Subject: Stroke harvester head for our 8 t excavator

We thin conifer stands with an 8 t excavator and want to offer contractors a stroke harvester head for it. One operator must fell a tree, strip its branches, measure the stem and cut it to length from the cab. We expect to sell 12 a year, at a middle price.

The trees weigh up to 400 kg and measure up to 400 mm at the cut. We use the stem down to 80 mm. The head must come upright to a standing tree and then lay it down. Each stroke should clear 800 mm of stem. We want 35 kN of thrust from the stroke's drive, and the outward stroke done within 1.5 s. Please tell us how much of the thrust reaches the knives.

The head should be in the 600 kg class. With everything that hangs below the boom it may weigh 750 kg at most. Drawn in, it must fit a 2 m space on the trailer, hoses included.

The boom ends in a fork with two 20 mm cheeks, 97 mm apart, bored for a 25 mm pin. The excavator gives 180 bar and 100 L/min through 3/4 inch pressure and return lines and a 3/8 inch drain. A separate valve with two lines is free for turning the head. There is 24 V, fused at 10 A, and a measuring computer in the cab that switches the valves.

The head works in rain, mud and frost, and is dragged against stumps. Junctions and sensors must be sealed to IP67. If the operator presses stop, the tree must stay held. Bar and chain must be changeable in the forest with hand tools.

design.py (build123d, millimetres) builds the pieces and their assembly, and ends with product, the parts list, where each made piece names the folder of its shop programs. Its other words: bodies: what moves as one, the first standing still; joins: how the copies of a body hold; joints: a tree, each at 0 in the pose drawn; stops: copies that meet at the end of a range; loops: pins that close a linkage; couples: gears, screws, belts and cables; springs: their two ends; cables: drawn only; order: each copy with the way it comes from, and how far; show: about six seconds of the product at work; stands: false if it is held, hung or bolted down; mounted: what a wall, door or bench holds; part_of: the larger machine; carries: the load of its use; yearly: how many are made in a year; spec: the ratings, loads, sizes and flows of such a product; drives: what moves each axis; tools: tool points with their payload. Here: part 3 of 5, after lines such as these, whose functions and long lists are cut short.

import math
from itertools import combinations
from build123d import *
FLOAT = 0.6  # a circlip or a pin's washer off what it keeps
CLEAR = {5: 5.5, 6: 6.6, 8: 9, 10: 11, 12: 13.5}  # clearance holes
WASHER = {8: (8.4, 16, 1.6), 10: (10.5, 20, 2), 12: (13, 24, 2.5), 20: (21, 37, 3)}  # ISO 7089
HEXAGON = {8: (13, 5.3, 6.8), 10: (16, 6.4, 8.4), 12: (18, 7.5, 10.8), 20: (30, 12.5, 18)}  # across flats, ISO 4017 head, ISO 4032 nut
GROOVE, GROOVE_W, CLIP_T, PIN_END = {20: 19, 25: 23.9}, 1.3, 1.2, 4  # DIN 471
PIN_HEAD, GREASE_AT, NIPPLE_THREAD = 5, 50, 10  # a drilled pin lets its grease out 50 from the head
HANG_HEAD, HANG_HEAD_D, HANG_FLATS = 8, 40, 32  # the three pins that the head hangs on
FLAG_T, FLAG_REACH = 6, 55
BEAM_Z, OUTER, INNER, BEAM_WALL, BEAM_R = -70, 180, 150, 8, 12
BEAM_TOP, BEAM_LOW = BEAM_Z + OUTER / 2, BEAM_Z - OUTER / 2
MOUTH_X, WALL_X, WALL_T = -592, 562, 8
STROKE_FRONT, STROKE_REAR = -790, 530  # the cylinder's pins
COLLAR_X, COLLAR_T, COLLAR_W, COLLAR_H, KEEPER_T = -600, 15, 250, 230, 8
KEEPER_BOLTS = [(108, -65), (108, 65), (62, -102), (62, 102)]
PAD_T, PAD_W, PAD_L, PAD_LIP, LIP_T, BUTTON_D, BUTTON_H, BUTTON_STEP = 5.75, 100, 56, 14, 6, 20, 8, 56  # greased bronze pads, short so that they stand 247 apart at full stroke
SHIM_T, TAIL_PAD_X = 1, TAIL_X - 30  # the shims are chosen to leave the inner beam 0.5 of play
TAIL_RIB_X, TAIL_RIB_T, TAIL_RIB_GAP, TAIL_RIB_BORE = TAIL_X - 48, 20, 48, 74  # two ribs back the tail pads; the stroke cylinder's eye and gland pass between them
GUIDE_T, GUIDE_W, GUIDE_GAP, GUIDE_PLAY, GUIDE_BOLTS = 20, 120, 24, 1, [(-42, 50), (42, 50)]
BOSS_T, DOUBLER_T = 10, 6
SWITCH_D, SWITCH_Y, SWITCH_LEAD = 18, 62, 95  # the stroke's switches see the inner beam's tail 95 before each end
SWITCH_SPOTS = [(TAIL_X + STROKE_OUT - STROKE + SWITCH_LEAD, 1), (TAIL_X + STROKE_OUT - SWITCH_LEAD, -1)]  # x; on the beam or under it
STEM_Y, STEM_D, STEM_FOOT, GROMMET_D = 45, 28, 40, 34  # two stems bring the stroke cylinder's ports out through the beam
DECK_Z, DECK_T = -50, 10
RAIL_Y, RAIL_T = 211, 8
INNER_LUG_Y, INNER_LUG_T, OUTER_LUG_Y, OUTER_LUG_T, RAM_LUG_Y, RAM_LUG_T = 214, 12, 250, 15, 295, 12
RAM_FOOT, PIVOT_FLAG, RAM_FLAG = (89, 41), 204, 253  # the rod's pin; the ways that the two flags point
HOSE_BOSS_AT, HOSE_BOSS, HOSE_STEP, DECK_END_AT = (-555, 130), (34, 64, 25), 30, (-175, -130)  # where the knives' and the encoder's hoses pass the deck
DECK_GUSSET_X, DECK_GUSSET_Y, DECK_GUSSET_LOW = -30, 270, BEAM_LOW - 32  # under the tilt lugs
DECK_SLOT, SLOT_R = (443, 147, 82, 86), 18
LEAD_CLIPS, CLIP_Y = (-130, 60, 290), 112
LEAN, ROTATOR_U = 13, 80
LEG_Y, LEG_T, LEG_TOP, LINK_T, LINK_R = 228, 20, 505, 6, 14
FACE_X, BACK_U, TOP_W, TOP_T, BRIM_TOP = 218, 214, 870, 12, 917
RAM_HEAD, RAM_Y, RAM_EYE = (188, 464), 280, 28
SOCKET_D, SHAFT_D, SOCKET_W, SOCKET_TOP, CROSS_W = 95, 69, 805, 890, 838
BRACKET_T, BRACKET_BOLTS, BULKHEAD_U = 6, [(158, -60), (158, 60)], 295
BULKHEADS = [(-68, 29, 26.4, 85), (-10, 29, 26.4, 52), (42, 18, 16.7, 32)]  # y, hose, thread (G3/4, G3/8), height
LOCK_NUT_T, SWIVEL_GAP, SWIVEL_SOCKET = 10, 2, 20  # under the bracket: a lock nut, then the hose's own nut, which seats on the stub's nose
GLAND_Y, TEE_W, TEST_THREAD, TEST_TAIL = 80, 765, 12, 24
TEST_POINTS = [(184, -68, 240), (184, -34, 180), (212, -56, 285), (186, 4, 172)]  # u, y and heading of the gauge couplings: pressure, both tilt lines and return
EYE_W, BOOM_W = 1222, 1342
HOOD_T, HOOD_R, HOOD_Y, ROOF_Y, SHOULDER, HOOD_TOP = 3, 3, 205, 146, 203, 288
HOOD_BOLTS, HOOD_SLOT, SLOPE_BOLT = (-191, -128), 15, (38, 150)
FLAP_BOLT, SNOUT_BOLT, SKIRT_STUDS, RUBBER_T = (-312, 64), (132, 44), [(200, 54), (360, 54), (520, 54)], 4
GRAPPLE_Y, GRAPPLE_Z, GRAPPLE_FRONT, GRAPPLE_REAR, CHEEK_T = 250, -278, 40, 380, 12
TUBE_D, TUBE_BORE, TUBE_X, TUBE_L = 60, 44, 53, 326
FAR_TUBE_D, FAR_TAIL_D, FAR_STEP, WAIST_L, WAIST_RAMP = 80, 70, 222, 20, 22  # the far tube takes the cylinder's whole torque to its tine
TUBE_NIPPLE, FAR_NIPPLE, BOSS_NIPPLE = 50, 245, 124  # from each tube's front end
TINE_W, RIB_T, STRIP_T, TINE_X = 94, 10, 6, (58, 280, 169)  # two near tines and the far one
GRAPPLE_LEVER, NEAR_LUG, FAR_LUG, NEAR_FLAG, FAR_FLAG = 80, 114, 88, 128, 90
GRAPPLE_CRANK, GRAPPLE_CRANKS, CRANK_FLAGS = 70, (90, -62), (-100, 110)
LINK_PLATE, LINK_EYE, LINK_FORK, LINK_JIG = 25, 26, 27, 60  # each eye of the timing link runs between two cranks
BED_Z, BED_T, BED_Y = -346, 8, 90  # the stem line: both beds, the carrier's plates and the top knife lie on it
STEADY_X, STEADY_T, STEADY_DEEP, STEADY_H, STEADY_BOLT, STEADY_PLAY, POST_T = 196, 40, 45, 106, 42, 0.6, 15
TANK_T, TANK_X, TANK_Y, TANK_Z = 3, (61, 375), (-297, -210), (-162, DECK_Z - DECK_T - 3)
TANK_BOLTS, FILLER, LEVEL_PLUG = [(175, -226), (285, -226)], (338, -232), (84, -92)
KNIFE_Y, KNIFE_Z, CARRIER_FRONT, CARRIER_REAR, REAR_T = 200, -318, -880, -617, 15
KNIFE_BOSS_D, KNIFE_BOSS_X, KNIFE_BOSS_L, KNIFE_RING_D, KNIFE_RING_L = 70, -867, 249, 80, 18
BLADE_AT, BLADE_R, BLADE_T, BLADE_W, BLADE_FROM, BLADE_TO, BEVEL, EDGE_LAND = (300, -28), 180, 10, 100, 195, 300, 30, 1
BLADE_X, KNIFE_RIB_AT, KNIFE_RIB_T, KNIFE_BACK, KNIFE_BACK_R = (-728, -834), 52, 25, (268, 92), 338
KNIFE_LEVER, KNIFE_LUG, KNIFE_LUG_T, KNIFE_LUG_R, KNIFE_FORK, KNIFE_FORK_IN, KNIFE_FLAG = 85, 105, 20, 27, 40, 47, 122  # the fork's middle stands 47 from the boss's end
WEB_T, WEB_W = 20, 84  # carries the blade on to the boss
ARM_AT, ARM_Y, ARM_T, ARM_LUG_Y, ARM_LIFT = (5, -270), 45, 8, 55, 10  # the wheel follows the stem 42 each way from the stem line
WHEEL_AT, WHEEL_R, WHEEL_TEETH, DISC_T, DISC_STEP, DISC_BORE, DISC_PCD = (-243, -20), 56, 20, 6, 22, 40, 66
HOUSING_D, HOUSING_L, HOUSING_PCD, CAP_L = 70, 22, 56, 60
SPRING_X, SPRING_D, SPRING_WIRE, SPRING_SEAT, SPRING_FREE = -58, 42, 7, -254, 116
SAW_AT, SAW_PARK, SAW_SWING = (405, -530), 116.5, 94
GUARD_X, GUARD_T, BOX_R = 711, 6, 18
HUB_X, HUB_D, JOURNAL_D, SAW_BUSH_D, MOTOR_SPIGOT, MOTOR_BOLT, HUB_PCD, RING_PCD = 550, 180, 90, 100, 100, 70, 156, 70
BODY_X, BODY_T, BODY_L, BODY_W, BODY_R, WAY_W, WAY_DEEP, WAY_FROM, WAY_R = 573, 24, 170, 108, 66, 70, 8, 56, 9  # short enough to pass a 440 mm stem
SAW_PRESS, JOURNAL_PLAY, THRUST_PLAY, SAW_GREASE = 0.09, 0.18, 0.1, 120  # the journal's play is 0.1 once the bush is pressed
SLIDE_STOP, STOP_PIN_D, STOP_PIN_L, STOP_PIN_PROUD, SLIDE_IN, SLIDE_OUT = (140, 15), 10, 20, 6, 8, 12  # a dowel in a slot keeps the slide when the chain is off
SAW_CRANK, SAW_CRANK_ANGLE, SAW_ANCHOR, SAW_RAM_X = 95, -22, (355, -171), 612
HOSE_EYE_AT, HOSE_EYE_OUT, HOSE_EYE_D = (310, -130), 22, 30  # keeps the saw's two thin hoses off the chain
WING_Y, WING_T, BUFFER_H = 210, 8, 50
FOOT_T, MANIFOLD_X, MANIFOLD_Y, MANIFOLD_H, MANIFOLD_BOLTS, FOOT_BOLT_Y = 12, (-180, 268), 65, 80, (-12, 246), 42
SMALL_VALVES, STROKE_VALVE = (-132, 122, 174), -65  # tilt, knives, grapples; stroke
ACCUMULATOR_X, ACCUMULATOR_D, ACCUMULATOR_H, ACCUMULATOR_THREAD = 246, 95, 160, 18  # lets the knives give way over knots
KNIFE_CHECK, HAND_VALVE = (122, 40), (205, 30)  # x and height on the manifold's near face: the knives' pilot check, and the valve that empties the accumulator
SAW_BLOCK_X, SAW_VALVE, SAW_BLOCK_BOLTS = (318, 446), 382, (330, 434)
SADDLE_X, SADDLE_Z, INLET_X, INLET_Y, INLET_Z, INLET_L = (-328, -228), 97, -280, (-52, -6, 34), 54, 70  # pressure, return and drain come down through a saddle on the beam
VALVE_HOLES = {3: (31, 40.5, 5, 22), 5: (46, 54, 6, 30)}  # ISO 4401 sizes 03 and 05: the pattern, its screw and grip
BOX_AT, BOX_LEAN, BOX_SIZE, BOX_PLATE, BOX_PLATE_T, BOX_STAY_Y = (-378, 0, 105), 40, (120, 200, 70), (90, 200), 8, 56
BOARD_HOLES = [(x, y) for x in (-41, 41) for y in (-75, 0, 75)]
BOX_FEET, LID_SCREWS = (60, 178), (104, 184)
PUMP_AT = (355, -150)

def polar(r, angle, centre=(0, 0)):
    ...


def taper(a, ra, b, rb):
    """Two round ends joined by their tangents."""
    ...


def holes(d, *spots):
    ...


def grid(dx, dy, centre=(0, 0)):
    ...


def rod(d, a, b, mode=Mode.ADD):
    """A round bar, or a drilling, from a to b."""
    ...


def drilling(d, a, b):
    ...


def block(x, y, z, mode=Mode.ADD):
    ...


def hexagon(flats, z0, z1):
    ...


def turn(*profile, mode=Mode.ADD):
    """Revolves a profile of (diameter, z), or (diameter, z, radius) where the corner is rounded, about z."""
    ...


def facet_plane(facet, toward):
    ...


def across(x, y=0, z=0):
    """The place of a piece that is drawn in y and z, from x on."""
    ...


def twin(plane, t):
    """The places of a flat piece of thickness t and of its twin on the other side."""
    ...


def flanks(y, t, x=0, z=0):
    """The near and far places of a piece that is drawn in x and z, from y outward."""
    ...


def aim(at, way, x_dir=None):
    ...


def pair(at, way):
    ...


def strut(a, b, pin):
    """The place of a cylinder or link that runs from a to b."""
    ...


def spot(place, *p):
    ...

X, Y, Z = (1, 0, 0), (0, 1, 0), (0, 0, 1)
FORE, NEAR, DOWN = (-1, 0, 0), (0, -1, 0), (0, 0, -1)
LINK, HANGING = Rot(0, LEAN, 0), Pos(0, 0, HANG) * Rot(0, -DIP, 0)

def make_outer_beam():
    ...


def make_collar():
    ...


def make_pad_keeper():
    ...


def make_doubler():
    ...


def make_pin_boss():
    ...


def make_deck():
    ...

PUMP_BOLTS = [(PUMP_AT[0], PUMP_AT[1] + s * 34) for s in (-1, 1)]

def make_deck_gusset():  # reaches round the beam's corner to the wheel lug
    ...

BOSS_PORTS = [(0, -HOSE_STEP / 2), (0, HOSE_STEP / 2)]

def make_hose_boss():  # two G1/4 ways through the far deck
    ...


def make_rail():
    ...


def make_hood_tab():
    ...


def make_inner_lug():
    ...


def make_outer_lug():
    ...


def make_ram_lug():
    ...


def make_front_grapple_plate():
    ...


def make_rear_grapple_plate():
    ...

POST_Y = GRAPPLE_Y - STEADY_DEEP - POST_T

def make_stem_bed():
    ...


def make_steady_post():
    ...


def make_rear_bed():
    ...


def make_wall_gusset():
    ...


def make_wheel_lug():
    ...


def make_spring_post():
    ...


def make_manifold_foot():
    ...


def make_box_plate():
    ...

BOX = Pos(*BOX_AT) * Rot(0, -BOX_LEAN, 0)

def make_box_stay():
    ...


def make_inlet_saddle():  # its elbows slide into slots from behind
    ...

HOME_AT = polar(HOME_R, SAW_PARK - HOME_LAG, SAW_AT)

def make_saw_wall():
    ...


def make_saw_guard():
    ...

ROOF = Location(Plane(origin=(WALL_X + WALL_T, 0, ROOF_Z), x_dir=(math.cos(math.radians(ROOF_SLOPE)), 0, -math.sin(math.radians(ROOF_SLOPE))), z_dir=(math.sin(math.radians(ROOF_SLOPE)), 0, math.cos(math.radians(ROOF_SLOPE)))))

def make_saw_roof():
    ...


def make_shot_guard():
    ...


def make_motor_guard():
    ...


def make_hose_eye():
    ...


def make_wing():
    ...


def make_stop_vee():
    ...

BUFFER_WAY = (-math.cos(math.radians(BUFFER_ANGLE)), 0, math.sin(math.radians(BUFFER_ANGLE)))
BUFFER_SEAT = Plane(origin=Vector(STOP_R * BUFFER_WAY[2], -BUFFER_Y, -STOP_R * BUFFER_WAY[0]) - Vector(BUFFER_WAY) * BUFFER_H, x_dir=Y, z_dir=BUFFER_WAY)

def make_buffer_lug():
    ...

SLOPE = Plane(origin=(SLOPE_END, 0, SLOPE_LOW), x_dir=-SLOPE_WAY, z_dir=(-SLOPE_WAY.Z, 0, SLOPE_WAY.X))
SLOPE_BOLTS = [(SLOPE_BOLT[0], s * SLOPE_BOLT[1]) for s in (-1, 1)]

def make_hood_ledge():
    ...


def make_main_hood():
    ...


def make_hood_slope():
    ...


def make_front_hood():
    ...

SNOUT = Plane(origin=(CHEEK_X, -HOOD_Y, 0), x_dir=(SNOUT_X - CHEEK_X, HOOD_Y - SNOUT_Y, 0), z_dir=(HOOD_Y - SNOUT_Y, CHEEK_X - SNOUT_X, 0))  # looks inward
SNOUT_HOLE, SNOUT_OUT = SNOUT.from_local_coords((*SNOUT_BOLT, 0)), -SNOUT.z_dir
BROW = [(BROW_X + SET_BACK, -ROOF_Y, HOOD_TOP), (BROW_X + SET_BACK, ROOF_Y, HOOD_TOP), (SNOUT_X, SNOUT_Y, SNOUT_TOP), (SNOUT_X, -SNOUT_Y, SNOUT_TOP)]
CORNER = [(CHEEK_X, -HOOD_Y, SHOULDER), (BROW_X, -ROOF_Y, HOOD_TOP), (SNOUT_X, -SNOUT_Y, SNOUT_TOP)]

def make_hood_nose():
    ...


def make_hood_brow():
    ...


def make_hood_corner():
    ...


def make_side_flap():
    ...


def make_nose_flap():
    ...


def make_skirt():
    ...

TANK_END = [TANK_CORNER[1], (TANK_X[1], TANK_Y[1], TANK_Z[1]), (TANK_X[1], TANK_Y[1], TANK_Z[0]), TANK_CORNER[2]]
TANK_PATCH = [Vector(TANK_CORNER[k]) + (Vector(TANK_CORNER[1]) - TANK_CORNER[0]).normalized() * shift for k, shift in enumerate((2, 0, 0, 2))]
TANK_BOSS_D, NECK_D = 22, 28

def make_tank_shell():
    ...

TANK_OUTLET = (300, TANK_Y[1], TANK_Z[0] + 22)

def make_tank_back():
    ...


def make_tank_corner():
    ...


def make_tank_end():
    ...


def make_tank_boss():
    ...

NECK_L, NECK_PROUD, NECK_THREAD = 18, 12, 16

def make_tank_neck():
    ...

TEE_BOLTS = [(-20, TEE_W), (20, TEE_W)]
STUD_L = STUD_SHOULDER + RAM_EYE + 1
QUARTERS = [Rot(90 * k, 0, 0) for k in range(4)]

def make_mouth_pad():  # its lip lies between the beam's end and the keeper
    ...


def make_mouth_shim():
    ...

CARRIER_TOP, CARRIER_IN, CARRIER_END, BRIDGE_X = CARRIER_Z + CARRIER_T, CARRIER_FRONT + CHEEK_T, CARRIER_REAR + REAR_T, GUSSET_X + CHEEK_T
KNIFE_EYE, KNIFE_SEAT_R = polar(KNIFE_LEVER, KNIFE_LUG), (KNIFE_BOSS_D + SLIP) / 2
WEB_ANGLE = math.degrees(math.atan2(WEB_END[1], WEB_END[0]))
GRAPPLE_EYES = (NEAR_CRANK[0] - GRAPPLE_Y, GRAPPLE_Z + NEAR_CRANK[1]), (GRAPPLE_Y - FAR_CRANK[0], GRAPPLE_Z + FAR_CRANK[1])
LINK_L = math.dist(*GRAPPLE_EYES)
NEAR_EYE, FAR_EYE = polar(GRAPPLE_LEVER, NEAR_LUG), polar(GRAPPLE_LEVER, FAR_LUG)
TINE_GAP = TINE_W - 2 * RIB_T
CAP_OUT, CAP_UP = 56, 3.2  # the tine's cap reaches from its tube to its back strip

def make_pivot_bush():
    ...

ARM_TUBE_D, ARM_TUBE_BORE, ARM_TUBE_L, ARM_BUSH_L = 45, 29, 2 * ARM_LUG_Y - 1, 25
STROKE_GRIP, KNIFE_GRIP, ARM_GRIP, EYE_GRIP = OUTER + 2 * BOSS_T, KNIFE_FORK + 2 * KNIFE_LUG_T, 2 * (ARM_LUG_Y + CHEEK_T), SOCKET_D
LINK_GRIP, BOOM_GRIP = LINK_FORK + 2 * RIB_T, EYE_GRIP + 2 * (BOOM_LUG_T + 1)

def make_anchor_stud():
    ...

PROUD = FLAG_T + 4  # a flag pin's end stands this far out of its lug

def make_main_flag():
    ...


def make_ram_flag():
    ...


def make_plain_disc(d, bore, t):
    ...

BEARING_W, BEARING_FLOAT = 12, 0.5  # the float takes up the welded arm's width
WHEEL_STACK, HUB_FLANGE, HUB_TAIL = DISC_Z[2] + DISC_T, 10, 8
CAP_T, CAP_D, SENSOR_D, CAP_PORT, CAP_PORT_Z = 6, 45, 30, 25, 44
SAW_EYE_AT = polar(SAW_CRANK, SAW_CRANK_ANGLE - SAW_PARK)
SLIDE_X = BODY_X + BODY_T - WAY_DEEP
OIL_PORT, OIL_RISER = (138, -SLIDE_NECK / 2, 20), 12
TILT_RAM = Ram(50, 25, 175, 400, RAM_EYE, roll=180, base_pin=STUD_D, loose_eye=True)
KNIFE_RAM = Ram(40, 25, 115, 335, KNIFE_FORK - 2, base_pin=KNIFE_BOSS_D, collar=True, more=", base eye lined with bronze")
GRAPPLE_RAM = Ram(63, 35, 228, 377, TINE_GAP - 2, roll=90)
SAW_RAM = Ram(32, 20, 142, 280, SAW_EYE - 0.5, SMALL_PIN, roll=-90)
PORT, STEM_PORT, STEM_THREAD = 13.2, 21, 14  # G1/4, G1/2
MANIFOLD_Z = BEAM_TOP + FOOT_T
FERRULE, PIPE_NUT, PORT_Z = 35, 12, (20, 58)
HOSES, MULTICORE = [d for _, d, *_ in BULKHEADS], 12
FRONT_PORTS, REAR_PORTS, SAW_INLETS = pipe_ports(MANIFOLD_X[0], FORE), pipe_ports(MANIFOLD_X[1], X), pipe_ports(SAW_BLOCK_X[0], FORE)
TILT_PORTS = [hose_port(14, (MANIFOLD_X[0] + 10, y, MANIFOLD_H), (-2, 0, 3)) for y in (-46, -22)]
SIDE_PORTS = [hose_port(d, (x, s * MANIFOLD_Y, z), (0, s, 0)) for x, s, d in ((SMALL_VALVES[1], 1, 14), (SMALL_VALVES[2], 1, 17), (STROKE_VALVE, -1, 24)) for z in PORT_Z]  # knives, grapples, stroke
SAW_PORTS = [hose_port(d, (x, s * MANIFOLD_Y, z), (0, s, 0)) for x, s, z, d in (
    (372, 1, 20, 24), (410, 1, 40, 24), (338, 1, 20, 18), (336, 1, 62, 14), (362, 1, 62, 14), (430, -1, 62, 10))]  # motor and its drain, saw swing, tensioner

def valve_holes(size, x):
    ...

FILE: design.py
def valve_block(ends, bolts, stations, lines):
    block(ends, (-MANIFOLD_Y, MANIFOLD_Y), (0, MANIFOLD_H))
    for d, port in lines:
        rod(d + 6, spot(port, 0, 0, -FERRULE - 8), port.position)
    for x in bolts:
        for y in (-FOOT_BOLT_Y, FOOT_BOLT_Y):
            drilling(CLEAR[10], (x, y, 0), (x, y, MANIFOLD_H))
    for size, x in stations:
        for u, v in valve_holes(size, x):
            drilling(VALVE_HOLES[size][2], (u, v, MANIFOLD_H - 14), (u, v, MANIFOLD_H))


STATIONS = [(3, SMALL_VALVES[0]), (5, STROKE_VALVE), (3, SMALL_VALVES[1]), (3, SMALL_VALVES[2]), (5, SAW_VALVE)]


def make_manifold():
    """Four stations, with crimped hose ends, a thread for the accumulator, the knives' pilot check and the accumulator's hand valve."""
    with BuildPart() as manifold:
        valve_block(MANIFOLD_X, MANIFOLD_BOLTS, STATIONS[:4], FRONT_PORTS + REAR_PORTS + TILT_PORTS + SIDE_PORTS)
        drilling(ACCUMULATOR_THREAD, (ACCUMULATOR_X, 0, MANIFOLD_H - 16), (ACCUMULATOR_X, 0, MANIFOLD_H))
        for x, z in (KNIFE_CHECK, HAND_VALVE):
            with BuildSketch(Plane(aim((x, -MANIFOLD_Y, z), NEAR))):
                RegularPolygon(14, 6, major_radius=False)
            extrude(amount=10)
        rod(30, (HAND_VALVE[0], -MANIFOLD_Y, HAND_VALVE[1]), (HAND_VALVE[0], -MANIFOLD_Y - 34, HAND_VALVE[1]))  # its knob
    return manifold.part


def make_saw_manifold():
    """One station, with the cartridges that feed the bar and tension the chain."""
    with BuildPart() as manifold:
        valve_block(SAW_BLOCK_X, SAW_BLOCK_BOLTS, STATIONS[4:], SAW_INLETS + SAW_PORTS)
        for x, z in ((352, 56), (396, 44)):
            with BuildSketch(Plane(aim((x, -MANIFOLD_Y, z), NEAR))):
                RegularPolygon(16, 6, major_radius=False)
            extrude(amount=10)
            rod(30, (x, -MANIFOLD_Y, z), (x, -MANIFOLD_Y - 34, z))
    return manifold.part


VALVE_SIZES = {3: (46, 68, 48, 44, 106), 5: (70, 104, 72, 62, 146)}  # width, length, height, coil, half length over the coils
PILOT_W = 34


def solenoids(size, z):
    _, length, height, coil, reach = VALVE_SIZES[size]
    rod(coil, (0, 12 - reach, z + height / 2), (0, reach - 12, z + height / 2))
    rod(coil - 16, (0, -reach, z + height / 2), (0, reach, z + height / 2))
    for s in (-1, 1):  # plugs
        block((-14, 14), (s * (length / 2 + 28) - 14, s * (length / 2 + 28) + 14), (z + height / 2, z + height + 30))


def make_valve(size, piloted=False):
    width, length, height, coil, _ = VALVE_SIZES[size]
    _, _, screw, grip = VALVE_HOLES[size]
    with BuildPart() as valve:
        block((-width / 2, width / 2), (-length / 2, length / 2), (0, height))
        if piloted:  # spring caps on the main stage, and a small valve on its back
            rod(coil - 8, (0, -length / 2 - 36, height / 2), (0, length / 2 + 36, height / 2))
            block((-PILOT_W / 2, PILOT_W / 2), (-VALVE_SIZES[3][1] / 2, VALVE_SIZES[3][1] / 2), (height, height + VALVE_SIZES[3][2]))
        solenoids(*(3, height) if piloted else (size, 0))
        for u, v in valve_holes(size, 0):
            drilling(CLEAR[screw], (u, v, 0), (u, v, height))
            drilling(screw * 2 - 0.5, (u, v, grip), (u, v, 2 * height))
    return valve.part


def make_accumulator():
    with BuildPart() as accumulator:
        top = ACCUMULATOR_H - 16
        turn((0, -12), (ACCUMULATOR_THREAD, -12), (ACCUMULATOR_THREAD, 0), (30, 0), (30, 22), (ACCUMULATOR_D, 22, 30), (ACCUMULATOR_D, top, 32), (28, top), (28, ACCUMULATOR_H), (0, ACCUMULATOR_H))
        hexagon(32, 0, 14)
    return accumulator.part


def make_oil_pump():
    with BuildPart() as pump:
        block((-24, 24), (-45, 45), (0, 6))
        block((-32, 32), (-22, 22), (0, 52))
        rod(44, (-95, 0, 30), (-32, 0, 30))
        for y in (-10, 10):
            rod(14, (32, y, 34), (48, y, 34))
        for u, v in PUMP_BOLTS:
            drilling(CLEAR[8], (0, v - PUMP_AT[1], 0), (0, v - PUMP_AT[1], 6))
    return pump.part


# the board's terminals: what each serves, its poles, and its middle
TERMINALS = [*[(f"{side} coil {k + 1}", 2, (34 - 10 * k, s * 45)) for s, side in ((-1, "near"), (1, "far")) for k in range(5)], ("oil pump", 2, (-16, -45)), ("encoder", 4, (-31, -45)),
             ("beam out", 3, (-18, 45)), ("beam in", 3, (-32, 45)), ("saw home", 3, (-32, 28)), ("computer", 16, (-6, 0)), ("supply", 3, (30, 0))]
BOX_WALL, STANDOFF, GLAND_Z = 3, 11, 50
GLAND_THREAD, GLAND_NUTS, SEAL_T = 8, {20: 3, 32: 4}, 1
BOX_GLANDS = [(32, place) for place in [aim((0, s * BOX_SIZE[1] / 2, GLAND_Z), (0, s, 0), X) for s in (-1, 1)]] + [(20, aim((BOX_SIZE[0] / 2, 32, GLAND_Z), X, Y))]


def make_junction_box():
    dx, dy, dz = BOX_SIZE
    with BuildPart() as box:
        with BuildSketch():
            RectangleRounded(dx, dy, 8)
        extrude(amount=dz)
        block((BOX_WALL - dx / 2, dx / 2 - BOX_WALL), (BOX_WALL - dy / 2, dy / 2 - BOX_WALL), (BOX_WALL, dz), Mode.SUBTRACT)
        for u, v in grid(*LID_SCREWS):
            rod(15, (u, v, 1), (u, v, dz))
            drilling(5, (u, v, dz - 14), (u, v, dz))
        for u, v in BOARD_HOLES:
            rod(7, (u, v, 1), (u, v, STANDOFF))
            drilling(3, (u, v, STANDOFF - 7), (u, v, STANDOFF))
        for u, v in grid(*BOX_FEET):
            drilling(CLEAR[6], (u, v, 0), (u, v, BOX_WALL))
        for d, place in BOX_GLANDS:
            drilling(d, place.position, spot(place, 0, 0, -BOX_WALL))
    return box.part


def make_box_lid():
    with BuildPart() as lid:
        with BuildSketch():
            RectangleRounded(*BOX_SIZE[:2], 8)
            holes(CLEAR[5], *grid(*LID_SCREWS))
        extrude(amount=4)
    return lid.part


def make_gland(d, bore):
    with BuildPart() as gland:
        hexagon(d + 4, 0, 5)
        turn((0, -GLAND_THREAD), (d, -GLAND_THREAD), (d, 5), (d + 1, 5), (d + 1, 16), (bore + 3, 21), (0, 21))
        drilling(bore, (0, 0, -GLAND_THREAD), (0, 0, 21))
    return gland.part


def make_gland_nut(d):
    with BuildPart() as nut:
        hexagon(d + 4, 0, GLAND_NUTS[d])
        drilling(d, (0, 0, 0), (0, 0, GLAND_NUTS[d]))
    return nut.part


def make_switch():
    with BuildPart() as switch:
        turn((0, -BEAM_WALL), (SWITCH_D, -BEAM_WALL), (SWITCH_D, 36), (12, 38), (12, 50), (0, 50))
        hexagon(24, 0, 4)
    return switch.part


def make_encoder():
    with BuildPart() as encoder:
        turn((0, 0), (SENSOR_D - 0.2, 0), (SENSOR_D - 0.2, 22), (0, 22))
    return encoder.part


def make_encoder_magnet():
    with BuildPart() as magnet:
        turn((0, -8), (6, -8), (6, 0), (0, 0))
        hexagon(12, 0, 7)
    return magnet.part


def make_bearing_ring(bore, d):
    return make_plain_disc(d, bore, BEARING_W)


def make_buffer():
    with BuildPart() as buffer:
        turn((0, -28), (10, -28), (10, 0), (50, 0), (50, BUFFER_H - 3), (44, BUFFER_H), (0, BUFFER_H))
    return buffer.part


def make_tee_block():
    with BuildPart() as tee:
        block((-32, 32), (-26, 26), (0, 30))
        for v in (-13, 13):
            rod(20, (-56, v, 17), (56, v, 17))
        for u in (-11, 11):
            rod(20, (u, -56, 17), (u, 0, 17))
        for u, _ in TEE_BOLTS:
            drilling(CLEAR[6], (u, 0, 0), (u, 0, 30))
    return tee.part


ELBOW_H, ELBOW_L, TEE_H = 20, 48, 55


def make_hose_elbow():
    with BuildPart() as elbow:
        turn((0, -9), (PORT, -9), (PORT, 0), (17, 0), (17, ELBOW_H + 9), (0, ELBOW_H + 9))
        hexagon(19, 0, 7)
        rod(15, (0, 0, ELBOW_H), (ELBOW_L, 0, ELBOW_H))
        rod(21, (ELBOW_L - 26, 0, ELBOW_H), (ELBOW_L, 0, ELBOW_H))
    return elbow.part


def make_hose_tee():
    with BuildPart() as tee:
        add(make_hose_elbow())
        turn((0, ELBOW_H), (15, ELBOW_H), (15, TEE_H - 24), (21, TEE_H - 24), (21, TEE_H), (0, TEE_H))
    return tee.part


def make_test_point():
    """An elbow with a capped gauge coupling; its micro-bore hose is crimped on below."""
    arm = Pos(0, 0, 15) * Rot(0, 80, 0)
    with BuildPart() as point:
        turn((0, -TEST_TAIL), (8, -TEST_TAIL), (8, -10), (TEST_THREAD, -10), (TEST_THREAD, 0), (14, 0), (14, 15), (0, 15))
        hexagon(17, 0, 6)
        with Locations(arm):
            Sphere(9)
        with BuildSketch(Plane(arm).offset(14)):
            RegularPolygon(8.5, 6, major_radius=False)
        extrude(amount=8)
        for d, start, end in ((12, 0, 28), (20, 28, 44), (14, 44, 49)):
            rod(d, spot(arm, 0, 0, start), spot(arm, 0, 0, end))
    return point.part


def make_port_stem():
    top = BEAM_TOP - BEAM_Z - STEM_FOOT
    with BuildPart() as adaptor:
        turn((0, -STEM_THREAD), (STEM_PORT, -STEM_THREAD), (STEM_PORT, 0), (STEM_D, 0), (STEM_D, STEM_L), (0, STEM_L))
        hexagon(30, top + 6, top + 22)
        drilling(14, (0, 0, -STEM_THREAD), (0, 0, STEM_L))
    return adaptor.part


STEM_L, BULKHEAD_L, SWIVEL_L, CRIMP = 90, 122, 80, 28

SWIVEL_Z = BRACKET_T + LOCK_NUT_T + SWIVEL_GAP
STUB_Z = SWIVEL_Z + SWIVEL_SOCKET
HOSE_BORE = {29: 19, 18: 10, 14: 6}  # DN by outside diameter


def make_bulkhead_elbow(hose, thread, height, length=BULKHEAD_L):
    bend = hose * 0.8
    with BuildPart() as elbow:
        turn((0, -STUB_Z), (thread, -STUB_Z), (thread, 0), (0, 0))
        hexagon(thread + 9, 0, min(34, height - bend))
        with BuildLine(Plane.XZ) as way:
            FilletPolyline((0, 0), (0, height), (length, height), radius=bend)
        with BuildSketch():
            Circle(hose * 0.42)
        sweep(path=way.wire())
        rod(hose + 5, (max(length - 2.2 * hose, bend + 8), 0, height), (length, 0, height))
        with BuildSketch():
            Circle(HOSE_BORE[hose] / 2 - 1)
        sweep(path=way.wire(), mode=Mode.SUBTRACT)
        drilling(HOSE_BORE[hose], (0, 0, -STUB_Z), (0, 0, 2))
        drilling(hose, (length - CRIMP, 0, height), (length, 0, height))
    return elbow.part


LOCK_FLATS = {26.4: 36, 16.7: 24}


def make_lock_nut(thread):
    with BuildPart() as nut:
        hexagon(LOCK_FLATS[thread], 0, LOCK_NUT_T)
        drilling(thread, (0, 0, 0), (0, 0, LOCK_NUT_T))
    return nut.part


def make_swivel_end(hose, thread):
    with BuildPart() as end:
        turn((0, 0), (thread + 3, 0), (thread + 3, 38), (hose + 7, 42), (hose + 7, SWIVEL_L), (0, SWIVEL_L))
        hexagon(thread + 8, 0, 26)
        drilling(thread, (0, 0, 0), (0, 0, SWIVEL_SOCKET))
        drilling(HOSE_BORE[hose], (0, 0, 0), (0, 0, SWIVEL_L))
    return end.part


HOSE_END_L = 105


def make_conduit_end():
    with BuildPart() as end:
        turn((7, -7), (12, -7), (12, 0), (17, 0), (17, HOSE_END_L - 40), (21, HOSE_END_L - 38), (21, HOSE_END_L), (7, HOSE_END_L))
        hexagon(19, 0, 14)
    return end.part


DECK_END_TIP = Pos(0, 0, 22) * Rot(0, 60, 0) * Pos(0, 0, 60)


def make_deck_hose_end():
    with BuildPart() as end:
        turn((0, -7), (12, -7), (12, 0), (16, 0), (16, 22), (0, 22))
        hexagon(19, 0, 12)
        with Locations((0, 0, 22)):
            Sphere(8.5)
        rod(15, (0, 0, 22), DECK_END_TIP.position)
        rod(21, spot(DECK_END_TIP, 0, 0, -38), DECK_END_TIP.position)
        drilling(7, (0, 0, -7), (0, 0, 20))
        drilling(7, (0, 0, 22), DECK_END_TIP.position)
    return end.part


COUPLING_L = 170
CONNECTOR_D, CONNECTOR_L, CONNECTOR_SIDE, TIE_W, TIE_T = 26, 130, 270, 7.6, 1.5  # the cable parts behind the couplings


def make_connector():
    """Plug and socket, screwed together."""
    with BuildPart() as connector:
        half = [(MULTICORE + 4, 0), (CONNECTOR_D - 4, 3), (CONNECTOR_D - 4, 16), (CONNECTOR_D - 2, 16), (CONNECTOR_D - 2, 50), (CONNECTOR_D, 51)]
        turn((0, 0), *half, *[(d, CONNECTOR_L - z) for d, z in reversed(half)], (0, CONNECTOR_L))
    return connector.part


def make_cable_tie():
    """Round a main coupling's sleeve and the connector beside it."""
    r = HOSES[0] / 2 + 5
    with BuildPart() as tie:
        with BuildSketch():
            add(taper((0, 0), r + TIE_T, (r + CONNECTOR_D / 2, 0), CONNECTOR_D / 2 + TIE_T))
            add(taper((0, 0), r, (r + CONNECTOR_D / 2, 0), CONNECTOR_D / 2), mode=Mode.SUBTRACT)
        extrude(amount=TIE_W / 2, both=True)
    return tie.part


def make_coupling(d):
    with BuildPart() as coupling:
        turn((0, 0), (d + 4, 0), (d + 4, 34), (d - 2, 36), (d - 2, 58), (d + 10, 60), (d + 10, 108), (d - 2, 110), (d - 2, 126), (d + 4, 128), (d + 4, COUPLING_L), (0, COUPLING_L))
        hexagon(d + 4, 42, 56)
        for z in (0, COUPLING_L - CRIMP):
            drilling(d, (0, 0, z), (0, 0, z + CRIMP))
        drilling(HOSE_BORE[d], (0, 0, 0), (0, 0, COUPLING_L))
    return coupling.part


def stations(points, count):
    """Frames along a smooth path through the points that don't twist about it."""
    path, frames, side = Edge.make_spline([Vector(p) for p in points]), [], Vector(Y)
    for k in range(count + 1):
        way = path.tangent_at(k / count)
        side = (side - way * side.dot(way)).normalized()
        frames.append(Plane(origin=path.position_at(k / count), x_dir=side, z_dir=way))
    return frames, path.length


def make_wrap(points, d, pitch):
    """Spiral guard, wound round the hoses that run through the points."""
    steps, wall = 8, WRAP_T
    count = round(stations(points, 1)[1] / pitch * steps)
    frames, length = stations(points, count)
    wide = length / count * (steps - 0.8)

    def rail(r, shift):
        spots = []
        for k in range(count - steps + 1):
            whole, part = divmod(k + shift * count / length, 1)
            spots.append(frames[int(whole)].from_local_coords((*polar(r, 360 * k / steps), part * length / count)))
        return Edge.make_spline(spots, parameters=list(range(len(spots))))

    rails = [rail(d / 2, 0), rail(d / 2, wide), rail(d / 2 - wall, wide), rail(d / 2 - wall, 0)]
    faces = [Face.make_surface_from_curves(a, b) for a, b in zip(rails, rails[1:] + rails[:1])]
    faces += [Face.make_surface_from_curves(Edge.make_line(rails[0] @ end, rails[1] @ end), Edge.make_line(rails[3] @ end, rails[2] @ end)) for end in (0, 1)]
    wrap = Solid(Shell(faces))
    return wrap.fix() if wrap.volume > 0 else Solid(wrap.wrapped.Reversed())


LOOP = [(716, -62, 797), (778, -135, 742), (797, -240, 650), (775, -350, 557), (700, -430, 505), (585, -460, 500), (445, -460, 550), (340, -440, 615), (264, -420, 672)]
TAILS = [[(58, -340, 932), (-14, -312, 1025), (-91, -298, 1096), (-152, -294, 1149)], [(80, -382, 788), (32, -378, 880), (4, -385, 1005), (-10, -395, 1140)]]
ROTATOR_TAIL = [(195, -3, 1074), (140, -18, 1053), (70, -45, 1052), (-8, -75, 1084), (-110, -100, 1165)]
LOOP_D, TAIL_D, ROTATOR_WRAP_D, WRAP_T, ROTATOR_HOSE = 78, 50, 32, 1.6, 14


def lane(path, wrap, d, angle, twist=0, count=12):
    """Frames of a hose that lies against the inside of its wrap."""
    r = (wrap - d) / 2 - WRAP_T
    return [Plane(origin=frame.from_local_coords((*polar(r, angle + twist * k / count), 0)), z_dir=frame.z_dir) for k, frame in enumerate(stations(path, count)[0])]


def make_hose(d, start, frames, end=None):
    """A hose that is crimped into the ferrules at start and end, whose z runs along it."""
    stops = [Plane(start), *frames, *([Plane(end)] if end else [])]
    with BuildPart() as hose:
        with BuildLine():
            Spline([stop.origin for stop in stops], tangents=[stops[0].z_dir, stops[-1].z_dir], tangent_scalars=[1, 1])
        with BuildSketch(stops[0]):
            Circle(d / 2)
            holes(HOSE_BORE[d], (0, 0))
        sweep()
        with BuildSketch(stops[0].offset(-CRIMP), *stops[-1:] if end else []):
            Circle(d / 2)
            holes(HOSE_BORE[d], (0, 0))
        extrude(amount=CRIMP)
    return hose.part


def make_bolt(d, length):
    flats, head, _ = HEXAGON[d]
    with BuildPart() as bolt:
        hexagon(flats, 0, head)
        turn((0, 0), (flats * 1.2, 0), (flats * 1.2, head - flats * 0.075), (flats * 0.94, head), (0, head), mode=Mode.INTERSECT)
        turn((0, 0), (d, 0), (d, 0.6 - length), (d - 1.2, -length), (0, -length))
    return bolt.part


def make_cap_screw(d, length):
    head, key = {3: (5.5, 2.5), 5: (8.5, 4), 6: (10, 5), 8: (13, 6), 10: (16, 8)}[d]
    with BuildPart() as screw:
        turn((0, d), (head - d / 5, d), (head, d * 0.9), (head, 0), (d, 0), (d, 0.6 - length), (d - 1.2, -length), (0, -length))
        with BuildSketch(Plane.XY.offset(d)):
            RegularPolygon(key / 2, 6, major_radius=False)
        extrude(amount=-0.55 * d, mode=Mode.SUBTRACT)
    return screw.part


def make_nut(d):
    flats, _, height = HEXAGON[d]
    with BuildPart() as nut:
        hexagon(flats, 0, height)
        turn((0, height), (0.94 * flats, height), (0.8 * flats, height + 0.3 * d), (0, height + 0.3 * d))  # nylon insert
        drilling(d, (0, 0, 0), (0, 0, 2 * height))
    return nut.part


def make_washer(d):
    bore, outside, t = WASHER[d]
    return make_plain_disc(outside, bore, t)


def make_circlip(d):
    with BuildPart() as clip:
        with BuildSketch():
            with Locations((0, 0.6)):
                Circle(GROOVE[d] / 2 + 2.4)
            with Locations((0, -GROOVE[d] / 2 - 1)):
                Rectangle(10, 6.5)
            holes(GROOVE[d], (0, 0))
            holes(2, (-3, -GROOVE[d] / 2 - 2), (3, -GROOVE[d] / 2 - 2))
            with Locations((0, -d / 2)):
                Rectangle(2, 14, mode=Mode.SUBTRACT)
        extrude(amount=CLIP_T)
    return clip.part


def make_nipple():
    with BuildPart() as nipple:
        turn((0, -5.5), (6.8, -5.5), (8, -4.9), (8, 0), (6, 0), (6, 3), (4.9, 4.4), (4.9, 5.8), (6.5, 6.8), (6.5, 7.9), (3.2, 10.5), (0, 10.5))
        hexagon(9, 0, 3)
    return nipple.part


def make_plug():
    with BuildPart() as plug:
        turn((0, -12), (NECK_THREAD, -12), (NECK_THREAD, 0), (NECK_D, 0), (NECK_D, 3), (0, 3))
        hexagon(22, 3, 14)
    return plug.part


def make_outlet():
    with BuildPart() as outlet:
        turn((4, -12), (NECK_THREAD, -12), (NECK_THREAD, 0), (10, 0), (10, 18), (4, 18))
        hexagon(22, 0, 6)
    return outlet.part


def make_oil_tail():
    with BuildPart() as tail:
        turn((2.5, -5), (6, -5), (6, 0), (5, 0), (5, 14), (2.5, 14))
        hexagon(8, 0, 4)
    return tail.part


def make_weld_stud():
    with BuildPart() as stud:
        turn((0, 0), (16, 0), (16, RUBBER_T), (8, RUBBER_T), (8, RUBBER_T + 14), (0, RUBBER_T + 14))
    return stud.part


def make_large_washer():
    return make_plain_disc(24, 8.4, 2)


GROMMET_WALL, CLIP_BAND, CLIP_LINER = 3, 0.8, 1.5
CLIP_REACH = {6: 11.5, 10: 13}  # from the lead to the screw


def make_grommet(t, w, h=None):
    """For a round hole, or a slot of w by h, in a plate whose upper face is z = 0."""
    def shape(grow):
        return RectangleRounded(w + 2 * grow, h + 2 * grow, SLOT_R + grow) if h else Circle(w / 2 + grow)

    with BuildPart() as grommet:
        for grow, z, high in ((3.5, 0, 2.2), (0, -t, t), (1, -t - 2.2, 2.2)):
            with BuildSketch(Plane.XY.offset(z)) as ring:
                shape(grow)
                offset(amount=-grow - GROMMET_WALL, mode=Mode.SUBTRACT)
            extrude(ring.sketch, amount=high)
    return grommet.part


def clip_height(d):
    return d / 2 + CLIP_LINER + CLIP_BAND


def make_p_clip(d):
    """Its screw is at the origin, and the lead runs along y."""
    with BuildPart() as clip:
        block((-CLIP_REACH[d], 6), (-6, 6), (0, 2 * CLIP_BAND))
        for size, mode in ((2 * clip_height(d), Mode.ADD), (d, Mode.SUBTRACT)):
            rod(size, (-CLIP_REACH[d], -7.2, clip_height(d) + 0.01), (-CLIP_REACH[d], 7.2, clip_height(d) + 0.01), mode)
        drilling(5.3, (0, 0, 0), (0, 0, 2))
    return clip.part


def make_dowel():
    with BuildPart() as dowel:
        turn((0, 0), (STOP_PIN_D - 2, 0), (STOP_PIN_D, 1), (STOP_PIN_D, STOP_PIN_L - 1), (STOP_PIN_D - 2, STOP_PIN_L), (0, STOP_PIN_L))
    return dowel.part


def make_spring_pin():
    with BuildPart() as pin:
        turn((3.6, -20), (6, -20), (6, 20), (3.6, 20))
    return pin.part


# ---- Places

def on_arm(side, y, z, x, t):
    """The place of a piece of a grapple or knife, from x to x + t; side -1 is the near arm."""
    return across(x, -y, z) if side < 0 else Location(Plane(origin=(x + t, y, z), x_dir=NEAR, z_dir=FORE))


def on_grapple(side, x, t):
    return on_arm(side, GRAPPLE_Y, GRAPPLE_Z, x, t)


def on_knife(side, x, t):
    return on_arm(side, KNIFE_Y, KNIFE_Z, x, t)


def spin(angle):
    return Rot(0, 0, angle)


def up(z):
    return Pos(0, 0, z)


def flag_at(at, out, way):
    """The place of a flag that lies on a face at a pin: z looks out of the face, x to its bolt."""
    return aim(at, out, way)


def in_xz(angle):
    return (math.cos(math.radians(angle)), 0, math.sin(math.radians(angle)))


def in_yz(angle, side=-1):
    return (0, -side * math.cos(math.radians(angle)), math.sin(math.radians(angle)))


FLIP, SIDES = Rot(180, 0, 0), (-1, 1)
TINES = [(-1, TINE_X[0]), (-1, TINE_X[1]), (1, TINE_X[2])]
TINE_CAPS = [on_grapple(s, x + RIB_T, TINE_GAP) * Pos(-CAP_OUT, CAP_UP + STRIP_T) * Rot(90, 0, 0) for s, x in TINES]
BEAM = Pos(0, 0, BEAM_Z)
MOUTH_PADS = [BEAM * turned * Pos(COLLAR_X + 0.1, 0, OUTER / 2 - BEAM_WALL - SHIM_T - PAD_T) for turned in QUARTERS]
TAIL_PADS = [BEAM * turned * Pos(TAIL_PAD_X, 0, -INNER / 2 - SHIM_T) for turned in QUARTERS]
TAIL_RIBS = [across(TAIL_RIB_X, 0, BEAM_Z) * spin(a) for a in (0, 180)]
GUIDE_SPOTS = [place * Pos(*p, TAIL_RIB_T + GUIDE_T) for place in TAIL_RIBS for p in GUIDE_BOLTS]
STEMS = [Pos(STROKE_REAR, s * STEM_Y, BEAM_Z + STEM_FOOT) for s in SIDES]
HOSE_BOSS_PLACE = Pos(*HOSE_BOSS_AT, DECK_Z - (DECK_T + HOSE_BOSS[2]) / 2)
BOSS_ELBOWS = [HOSE_BOSS_PLACE * Pos(*p) * face for face in (up(HOSE_BOSS[2]), FLIP) for p in BOSS_PORTS]
DECK_END = Pos(*DECK_END_AT, DECK_Z - DECK_T) * FLIP
HOSE_EYE = aim((WALL_X + WALL_T + HOSE_EYE_OUT, *HOSE_EYE_AT), in_yz(SAW_PARK), X)
ROTATOR = LINK * Pos(ROTATOR_U, 0, 0)
BRACKET = LINK * up(TOP_W + TOP_T)
SAW = lambda x: across(x, *SAW_AT) * spin(SAW_PARK)
OIL_TAIL = SAW(SLIDE_X) * aim(OIL_PORT, NEAR)
MOTOR = across(HUB_X, *SAW_AT)
MOTOR_SPOTS = [MOTOR * Pos(s * MOTOR_BOLT, 0, -14) * FLIP for s in SIDES]
WHEEL = aim((ARM_AT[0] + WHEEL_AT[0], 0, ARM_AT[1] + WHEEL_AT[1]), NEAR, X)
WHEEL_SIDES = [WHEEL * up(ARM_Y + ARM_T), WHEEL * Rot(0, 180, 0) * up(ARM_Y + ARM_T)]
WHEEL_HUB = WHEEL * up(-WHEEL_STACK / 2)
CONDUIT = WHEEL_SIDES[0] * up(HOUSING_L + CAP_PORT_Z) * spin(CAP_PORT) * Rot(0, 90, 0) * up(CAP_D / 2)
MANIFOLD, PUMP = up(MANIFOLD_Z), Pos(*PUMP_AT, DECK_Z) * spin(180)
VALVES = [(size, MANIFOLD * Pos(x, 0, MANIFOLD_H)) for size, x in STATIONS]
FEET = [*MANIFOLD_BOLTS, *SAW_BLOCK_BOLTS]
INLETS, INLET_DROP = [Pos(INLET_X, y, SADDLE_Z - BRACKET_T) * FLIP for y in INLET_Y], SADDLE_Z - BRACKET_T - INLET_Z
CLIP_SPOTS = [[Pos(x, s * CLIP_Y, DECK_Z) * spin(90 * s) for x in LEAD_CLIPS] for s in SIDES]
TEE = LINK * across(BACK_U + LINK_T, 0, TEE_W)
SWITCHES = [*[aim((x, SWITCH_Y, BEAM_Z + side * OUTER / 2), (0, 0, side)) for x, side in SWITCH_SPOTS], aim((WALL_X, *HOME_AT), FORE)]
TANK_NECKS = [Pos(*FILLER, TANK_Z[1] + NECK_PROUD), aim((LEVEL_PLUG[0], TANK_Y[0] - NECK_PROUD, LEVEL_PLUG[1]), NEAR), aim(Vector(TANK_OUTLET) + (0, NECK_PROUD, 0), Y)]

# each cylinder: its base pin, its rod's pin, and their axis
TILT_ENDS = [(spot(LINK, RAM_HEAD[0], s * RAM_Y, RAM_HEAD[1]), (RAM_FOOT[0], s * RAM_Y, RAM_FOOT[1]), Y) for s in SIDES]
STROKE_ENDS = ((STROKE_REAR, 0, BEAM_Z), (STROKE_FRONT, 0, BEAM_Z), NEAR)
KNIFE_RAM_X, GRAPPLE_RAM_X = (KNIFE_BOSS_X + KNIFE_BOSS_L - KNIFE_FORK_IN, KNIFE_BOSS_X + KNIFE_FORK_IN), TINE_X[0] + TINE_W / 2
KNIFE_ENDS = [((x, -s * KNIFE_Y, KNIFE_Z), spot(on_knife(s, x, 0), *KNIFE_EYE, 0), (-s, 0, 0)) for s, x in zip(SIDES, KNIFE_RAM_X)]
GRAPPLE_ENDS = (spot(on_grapple(1, GRAPPLE_RAM_X, 0), *FAR_EYE, 0), spot(on_grapple(-1, GRAPPLE_RAM_X, 0), *NEAR_EYE, 0), FORE)
SAW_ENDS = ((SAW_RAM_X, *SAW_ANCHOR), spot(SAW(SAW_RAM_X), *SAW_EYE_AT, 0), X)


def rod_at(ends):
    return strut(*ends) * Pos(math.dist(*ends[:2]), 0, 0)


def elbows(ram, ends, *turns):
    return [strut(*ends) * port * spin(angle) for port, angle in zip(ram.ports, turns)]


TILT_ELBOWS = [elbows(TILT_RAM, ends, 180, 180 - s * 7) for s, ends in zip(SIDES, TILT_ENDS)]
KNIFE_TEES, KNIFE_ELBOWS = [elbows(KNIFE_RAM, ends, -58, -45) for ends in KNIFE_ENDS]
GRAPPLE_ELBOWS, SAW_ELBOWS = elbows(GRAPPLE_RAM, GRAPPLE_ENDS, 0, 155), elbows(SAW_RAM, SAW_ENDS, 180, 200)

TILT_FLAGS = [flag_at((0, s * (OUTER_LUG_Y + OUTER_LUG_T), 0), (0, s, 0), in_xz(PIVOT_FLAG)) for s in SIDES]
RAM_FLAGS = [flag_at((RAM_FOOT[0], s * (RAM_LUG_Y + RAM_LUG_T), RAM_FOOT[1]), (0, s, 0), in_xz(RAM_FLAG)) for s in SIDES]
GRAPPLE_FLAGS = [flag_at((GRAPPLE_FRONT, s * GRAPPLE_Y, GRAPPLE_Z), FORE, Z) for s in SIDES]
KNIFE_FLAGS = [flag_at((CARRIER_FRONT, s * KNIFE_Y, KNIFE_Z), FORE, in_yz(KNIFE_FLAG, s)) for s in SIDES]
LUG_FLAGS = [flag_at((TINE_X[0] + TINE_W, *end[1:]), X, in_yz(angle, s)) for s, end, angle in ((-1, GRAPPLE_ENDS[1], NEAR_LUG + NEAR_FLAG), (1, GRAPPLE_ENDS[0], FAR_LUG + FAR_FLAG))]
GRAPPLE_CRANK_X = TINE_X[1] + TINE_W - LINK_GRIP
CRANK_STEP = (0, LINK_FORK + RIB_T)  # from the front crank of a pair
LINK_FLAGS = [flag_at((GRAPPLE_CRANK_X, *eye), FORE, in_yz(crank + flag, s)) for s, eye, crank, flag in zip(SIDES, GRAPPLE_EYES, GRAPPLE_CRANKS, CRANK_FLAGS)]
FLAG_BOLT = Pos(FLAG_REACH, 0, FLAG_T)
PIN_ENDS = [aim((x + 0.3, s * y, z), X) for x, y, z in ((GRAPPLE_REAR + CHEEK_T, GRAPPLE_Y, GRAPPLE_Z), (CARRIER_END, KNIFE_Y, KNIFE_Z)) for s in SIDES]
RAM_STUDS = [LINK * place for place in pair((RAM_HEAD[0], -LEG_Y - LEG_T, RAM_HEAD[1]), NEAR)]
STUD_END = up(STUD_L)
STROKE_PINS = [aim((x, -STROKE_GRIP / 2, BEAM_Z), Y) for x in (STROKE_REAR, STROKE_FRONT)]
KNIFE_WEBS = [on_knife(s, x + BLADE_W - WEB_W, WEB_W) * spin(WEB_ANGLE) * Pos(0, WEB_T) * Rot(90, 0, 0) for s, x in zip(SIDES, BLADE_X)]
KNIFE_RAM_PINS = [aim(Vector(eye) - Vector(way) * KNIFE_GRIP / 2, way) for _, eye, way in KNIFE_ENDS]
ARM_PIN, ARM_TUBE = aim((ARM_AT[0], ARM_GRIP / 2, ARM_AT[1]), NEAR), aim((ARM_AT[0], -ARM_TUBE_L / 2, ARM_AT[1]), Y, Z)
HANGING_PINS = [ROTATOR * aim((-BOOM_GRIP / 2, 0, BOOM_W), X, Y), ROTATOR * aim((0, -EYE_GRIP / 2, EYE_W), Y, X), ROTATOR * aim((EYE_GRIP / 2, 0, CROSS_W), FORE, NEAR)]
PIN_SHOULDERS = [place * up(grip + FLOAT) for place, grip in zip(HANGING_PINS, (BOOM_GRIP, EYE_GRIP, EYE_GRIP))]
TIMING_LINK = strut(*[(GRAPPLE_CRANK_X + (LINK_GRIP - LINK_PLATE) / 2, *eye) for eye in GRAPPLE_EYES], X) * Rot(-90, 0, 0)
LINK_EYES = [TIMING_LINK * end for end in (spin(180), Pos(LINK_L, 0, 0))]  # x looks out of each end
SAW_STUDS = [aim((WALL_X + WALL_T, *SAW_ANCHOR), X), aim((BODY_X + BODY_T, *SAW_ENDS[1][1:]), X)]
CLIPS = [place * up(grip + FLOAT + 0.05) for places, grip in ((STROKE_PINS, STROKE_GRIP), (KNIFE_RAM_PINS, KNIFE_GRIP), ([ARM_PIN], ARM_GRIP)) for place in places]
TUBES = [across(TUBE_X, -GRAPPLE_Y, GRAPPLE_Z) * spin(-70), across(TUBE_X, GRAPPLE_Y, GRAPPLE_Z) * spin(180)]
BOSSES = [on_knife(s, KNIFE_BOSS_X, KNIFE_BOSS_L) * spin(50) for s in SIDES]  # the near journal is at the front, the far one at the rear
STEADY = across(STEADY_X, -GRAPPLE_Y, GRAPPLE_Z)
NIPPLES = [*[place * up(PROUD) for place in TILT_FLAGS],
           *[place * aim((-d / 2, 0, z), FORE) for place, d, z in zip(TUBES + BOSSES, (TUBE_D, FAR_TAIL_D, KNIFE_BOSS_D, KNIFE_BOSS_D), (TUBE_NIPPLE, FAR_NIPPLE, BOSS_NIPPLE, BOSS_NIPPLE))],
           STEADY * aim((-STEADY_DEEP, 0, STEADY_T / 2), FORE), ARM_TUBE * aim((-ARM_TUBE_D / 2, 0, ARM_TUBE_L / 2), FORE), SAW(BODY_X) * spin(SAW_GREASE) * aim((BODY_R, 0, BODY_T / 2), X),
           *[place * FLIP * up(head) for places, head in ((STROKE_PINS, PIN_HEAD), (HANGING_PINS, HANG_HEAD)) for place in places], *[place * aim((LINK_EYE, 0, LINK_PLATE / 2), X) for place in LINK_EYES]]
HOOD_SPOTS = [place for x in HOOD_BOLTS for place in pair((x, -HOOD_Y - HOOD_T, 0), NEAR)]
SLOPE_SPOTS = [Location(SLOPE) * Pos(*p, HOOD_T) for p in SLOPE_BOLTS]
FLAP_SPOTS = [*pair((FLAP_BOLT[0], -HOOD_Y, FLAP_BOLT[1]), NEAR), *pair(SNOUT_HOLE, SNOUT_OUT)]
SKIRT_SPOTS = [place for x, z in SKIRT_STUDS for place in pair((x, -HOOD_Y, z), Y)]
BUFFERS = pair(BUFFER_SEAT.origin, BUFFER_WAY)
BULKHEAD_SPOTS = [BRACKET * Pos(BULKHEAD_U, y, BRACKET_T) for y, *_ in BULKHEADS]
TEST_SPOTS = [BRACKET * Pos(u, y, BRACKET_T) * spin(heading) for u, y, heading in TEST_POINTS]
BRACKET_GLAND = BRACKET * Pos(BULKHEAD_U, GLAND_Y, BRACKET_T)
FERRULES = [place * aim((BULKHEAD_L, 0, height), X) for place, (*_, height) in zip(BULKHEAD_SPOTS, BULKHEADS)]
LANES = [lane(LOOP, LOOP_D, d, angle, 60) for d, angle in zip([*HOSES, MULTICORE], (120, -60, 15, 210))]  # pressure, return, drain and cable
LOOP_END = stations(LOOP, 1)[0][-1]
COUPLINGS = [aim(frames[-1].origin + (frames[-1].origin - LOOP_END.origin) * spread + LOOP_END.z_dir * ahead, LOOP_END.z_dir + Vector(0, 0, rise))
             for frames, (spread, ahead, rise) in zip(LANES, ((0.08, 22, 0.2), (0, 15, 0), (0.15, 45, 0)))]
CONNECTOR_TIE = COUPLINGS[1] * up(COUPLING_L / 2) * spin(CONNECTOR_SIDE)
CONNECTOR = CONNECTOR_TIE * Pos(HOSES[1] / 2 + 5 + CONNECTOR_D / 2, 0, -CONNECTOR_L / 2)
TAIL_LANES = [lane(path, TAIL_D, HOSES[0], 0, count=5) for path in TAILS]
ROTATOR_LANES = [lane(ROTATOR_TAIL, ROTATOR_WRAP_D, ROTATOR_HOSE, angle, count=8) for angle in (180, 0)]


if __name__ == "__main__":
    pin_boss, pivot_bush, main_flag, ram_flag, nipple = make_pin_boss(), make_pivot_bush(), make_main_flag(), make_ram_flag(), make_nipple()
    bolt_8x20, bolt_10x16, bolt_10x20, bolt_10x25, bolt_12x20, bolt_12x25 = (make_bolt(*size) for size in ((8, 20), (10, 16), (10, 20), (10, 25), (12, 20), (12, 25)))
    washer_8, washer_10, washer_12, washer_20 = (make_washer(d) for d in WASHER)
    elbow, screw_6x16, nut_8 = make_hose_elbow(), make_cap_screw(6, 16), make_nut(8)

    def each(piece, places):
        return [place * piece for place in places]

    assembly = Compound(children=[
        BEAM * make_outer_beam(),  # Outer beam-1
        across(COLLAR_X, 0, BEAM_Z) * make_collar(),  # Collar-1
        *each(make_doubler(), flanks(OUTER / 2, DOUBLER_T)),  # Doubler
        *each(pin_boss, [*flanks(OUTER / 2, BOSS_T, STROKE_REAR, BEAM_Z), *flanks(OUTER / 2, BOSS_T, STROKE_FRONT, BEAM_Z)]),  # Pin boss
        *each(make_deck(), twin(Plane.XY.offset(DECK_Z - DECK_T), DECK_T)),  # Deck
        *each(make_deck_gusset(), twin(Plane(across(DECK_GUSSET_X)), CHEEK_T)),  # Deck gusset
        HOSE_BOSS_PLACE * make_hose_boss(),  # Hose boss-1
        *each(make_rail(), flanks(RAIL_Y, RAIL_T)),  # Rail
        *each(make_hood_tab(), flanks(HOOD_Y - 12, 12)),  # Hood tab
        *each(make_inner_lug(), flanks(INNER_LUG_Y, INNER_LUG_T)),  # Inner lug
        *each(make_outer_lug(), flanks(OUTER_LUG_Y, OUTER_LUG_T)),  # Outer lug
        *each(make_ram_lug(), flanks(RAM_LUG_Y, RAM_LUG_T)),  # Ram lug
        across(GRAPPLE_FRONT) * make_front_grapple_plate(),  # Front grapple plate-1
        across(GRAPPLE_REAR) * make_rear_grapple_plate(),  # Rear grapple plate-1
        up(BED_Z) * make_stem_bed(),  # Stem bed-1
        flanks(POST_Y, POST_T, STEADY_X + STEADY_T / 2)[0] * make_steady_post(),  # Steady post-1
        Location() * make_rear_bed(),  # Rear bed-1
        *each(make_wall_gusset(), flanks(OUTER / 2, 8)),  # Wall gusset
        *each(make_wheel_lug(), flanks(ARM_LUG_Y, CHEEK_T)),  # Wheel lug
        *each(make_spring_post(), [aim((SPRING_X, 0, BEAM_LOW), DOWN), Pos(SPRING_X, 0, SPRING_SEAT)]),  # Spring post
        *each(make_manifold_foot(), [Pos(x, 0, BEAM_TOP) for x in FEET]),  # Manifold foot
        BOX * up(-BOX_PLATE_T) * make_box_plate(),  # Box plate-1
        *each(make_box_stay(), flanks(BOX_STAY_Y, BOX_PLATE_T)),  # Box stay
        Location() * make_inlet_saddle(),  # Inlet saddle-1
        across(WALL_X) * make_saw_wall(),  # Saw wall-1
        across(GUARD_X) * make_saw_guard(),  # Saw guard-1

        ROOF * make_saw_roof(),  # Saw roof-1
        Location() * make_shot_guard(),  # Shot guard-1
        Location() * make_motor_guard(),  # Motor guard-1
        HOSE_EYE * up(-WALL_T) * make_hose_eye(),  # Hose eye-1
        *each(make_wing(), flanks(WING_Y, WING_T)),  # Wing
        *each(make_stop_vee(), [Location(Plane(origin=(0, y, 0), x_dir=NEAR, z_dir=Z)) for y in (-WING_Y - WING_T, WING_Y + WING_T + 38)]),  # Stop vee
        *each(make_buffer_lug(), twin(BUFFER_SEAT.offset(-10), 10)),  # Buffer lug
        Location(SLOPE.offset(-10)) * make_hood_ledge(),  # Hood ledge-1
        SAW_STUDS[0] * make_anchor_stud(),  # Anchor stud-1
        *each(make_buffer(), BUFFERS),  # Buffer
        *each(make_nut(10), [place * FLIP * up(10) for place in BUFFERS]),  # Buffer nut
        *each(make_mouth_pad(), MOUTH_PADS),  # Mouth pad
        *each(make_mouth_shim(), MOUTH_PADS),  # Mouth shim
        *each(make_pad_keeper(), [across(COLLAR_X - KEEPER_T, 0, BEAM_Z) * spin(a) for a in (180, 0)]),  # Pad keeper
        *each(bolt_8x20, [aim((COLLAR_X - KEEPER_T, s * y, BEAM_Z + z), FORE) for s in SIDES for y, z in KEEPER_BOLTS]),  # Keeper bolt
        Location() * make_main_hood(),  # Main hood-1
        Location(SLOPE) * make_hood_slope(),  # Hood slope-1
        Location() * make_front_hood(),  # Front hood-1
        Location() * make_hood_nose(),  # Hood nose-1
        Location(facet_plane(BROW, Z)) * make_hood_brow(),  # Hood brow-1
        *each(make_hood_corner(), twin(facet_plane(CORNER, NEAR), HOOD_T)),  # Hood corner
        *each(make_side_flap(), flanks(HOOD_Y - RUBBER_T, RUBBER_T)),  # Side flap
        *each(make_nose_flap(), twin(SNOUT, RUBBER_T)),  # Nose flap
        *each(make_skirt(), flanks(HOOD_Y - RUBBER_T, RUBBER_T)),  # Skirt
        *each(make_bolt(8, 25), [place * up(HOOD_T + WASHER[8][2]) for place in FLAP_SPOTS]),  # Flap bolt
        *each(washer_8, [place * shift for shift in (up(HOOD_T), FLIP * up(RUBBER_T)) for place in FLAP_SPOTS]),  # Flap washer
        *each(nut_8, [place * FLIP * up(RUBBER_T + WASHER[8][2]) for place in FLAP_SPOTS]),  # Flap nut
        *each(make_weld_stud(), SKIRT_SPOTS),  # Skirt stud
        *each(make_large_washer(), [place * up(RUBBER_T) for place in SKIRT_SPOTS]),  # Skirt washer
        *each(nut_8, [place * up(RUBBER_T + 2) for place in SKIRT_SPOTS]),  # Skirt nut
        *each(washer_12, HOOD_SPOTS),  # Hood washer
        *each(bolt_12x20, [place * up(WASHER[12][2]) for place in HOOD_SPOTS]),  # Hood bolt
        *each(washer_10, SLOPE_SPOTS),  # Slope washer
        *each(bolt_10x16, [place * up(WASHER[10][2]) for place in SLOPE_SPOTS]),  # Slope bolt
        Location() * make_tank_shell(),  # Tank shell-1
        Location() * make_tank_back(),  # Tank back-1
        Location(facet_plane(TANK_PATCH, NEAR)) * make_tank_corner(),  # Tank corner-1
        Location(facet_plane(TANK_END, X)) * make_tank_end(),  # Tank end-1
        *each(make_tank_boss(), [Pos(*p, DECK_Z - DECK_T) for p in TANK_BOLTS]),  # Tank boss
        *each(make_tank_neck(), TANK_NECKS),  # Tank neck
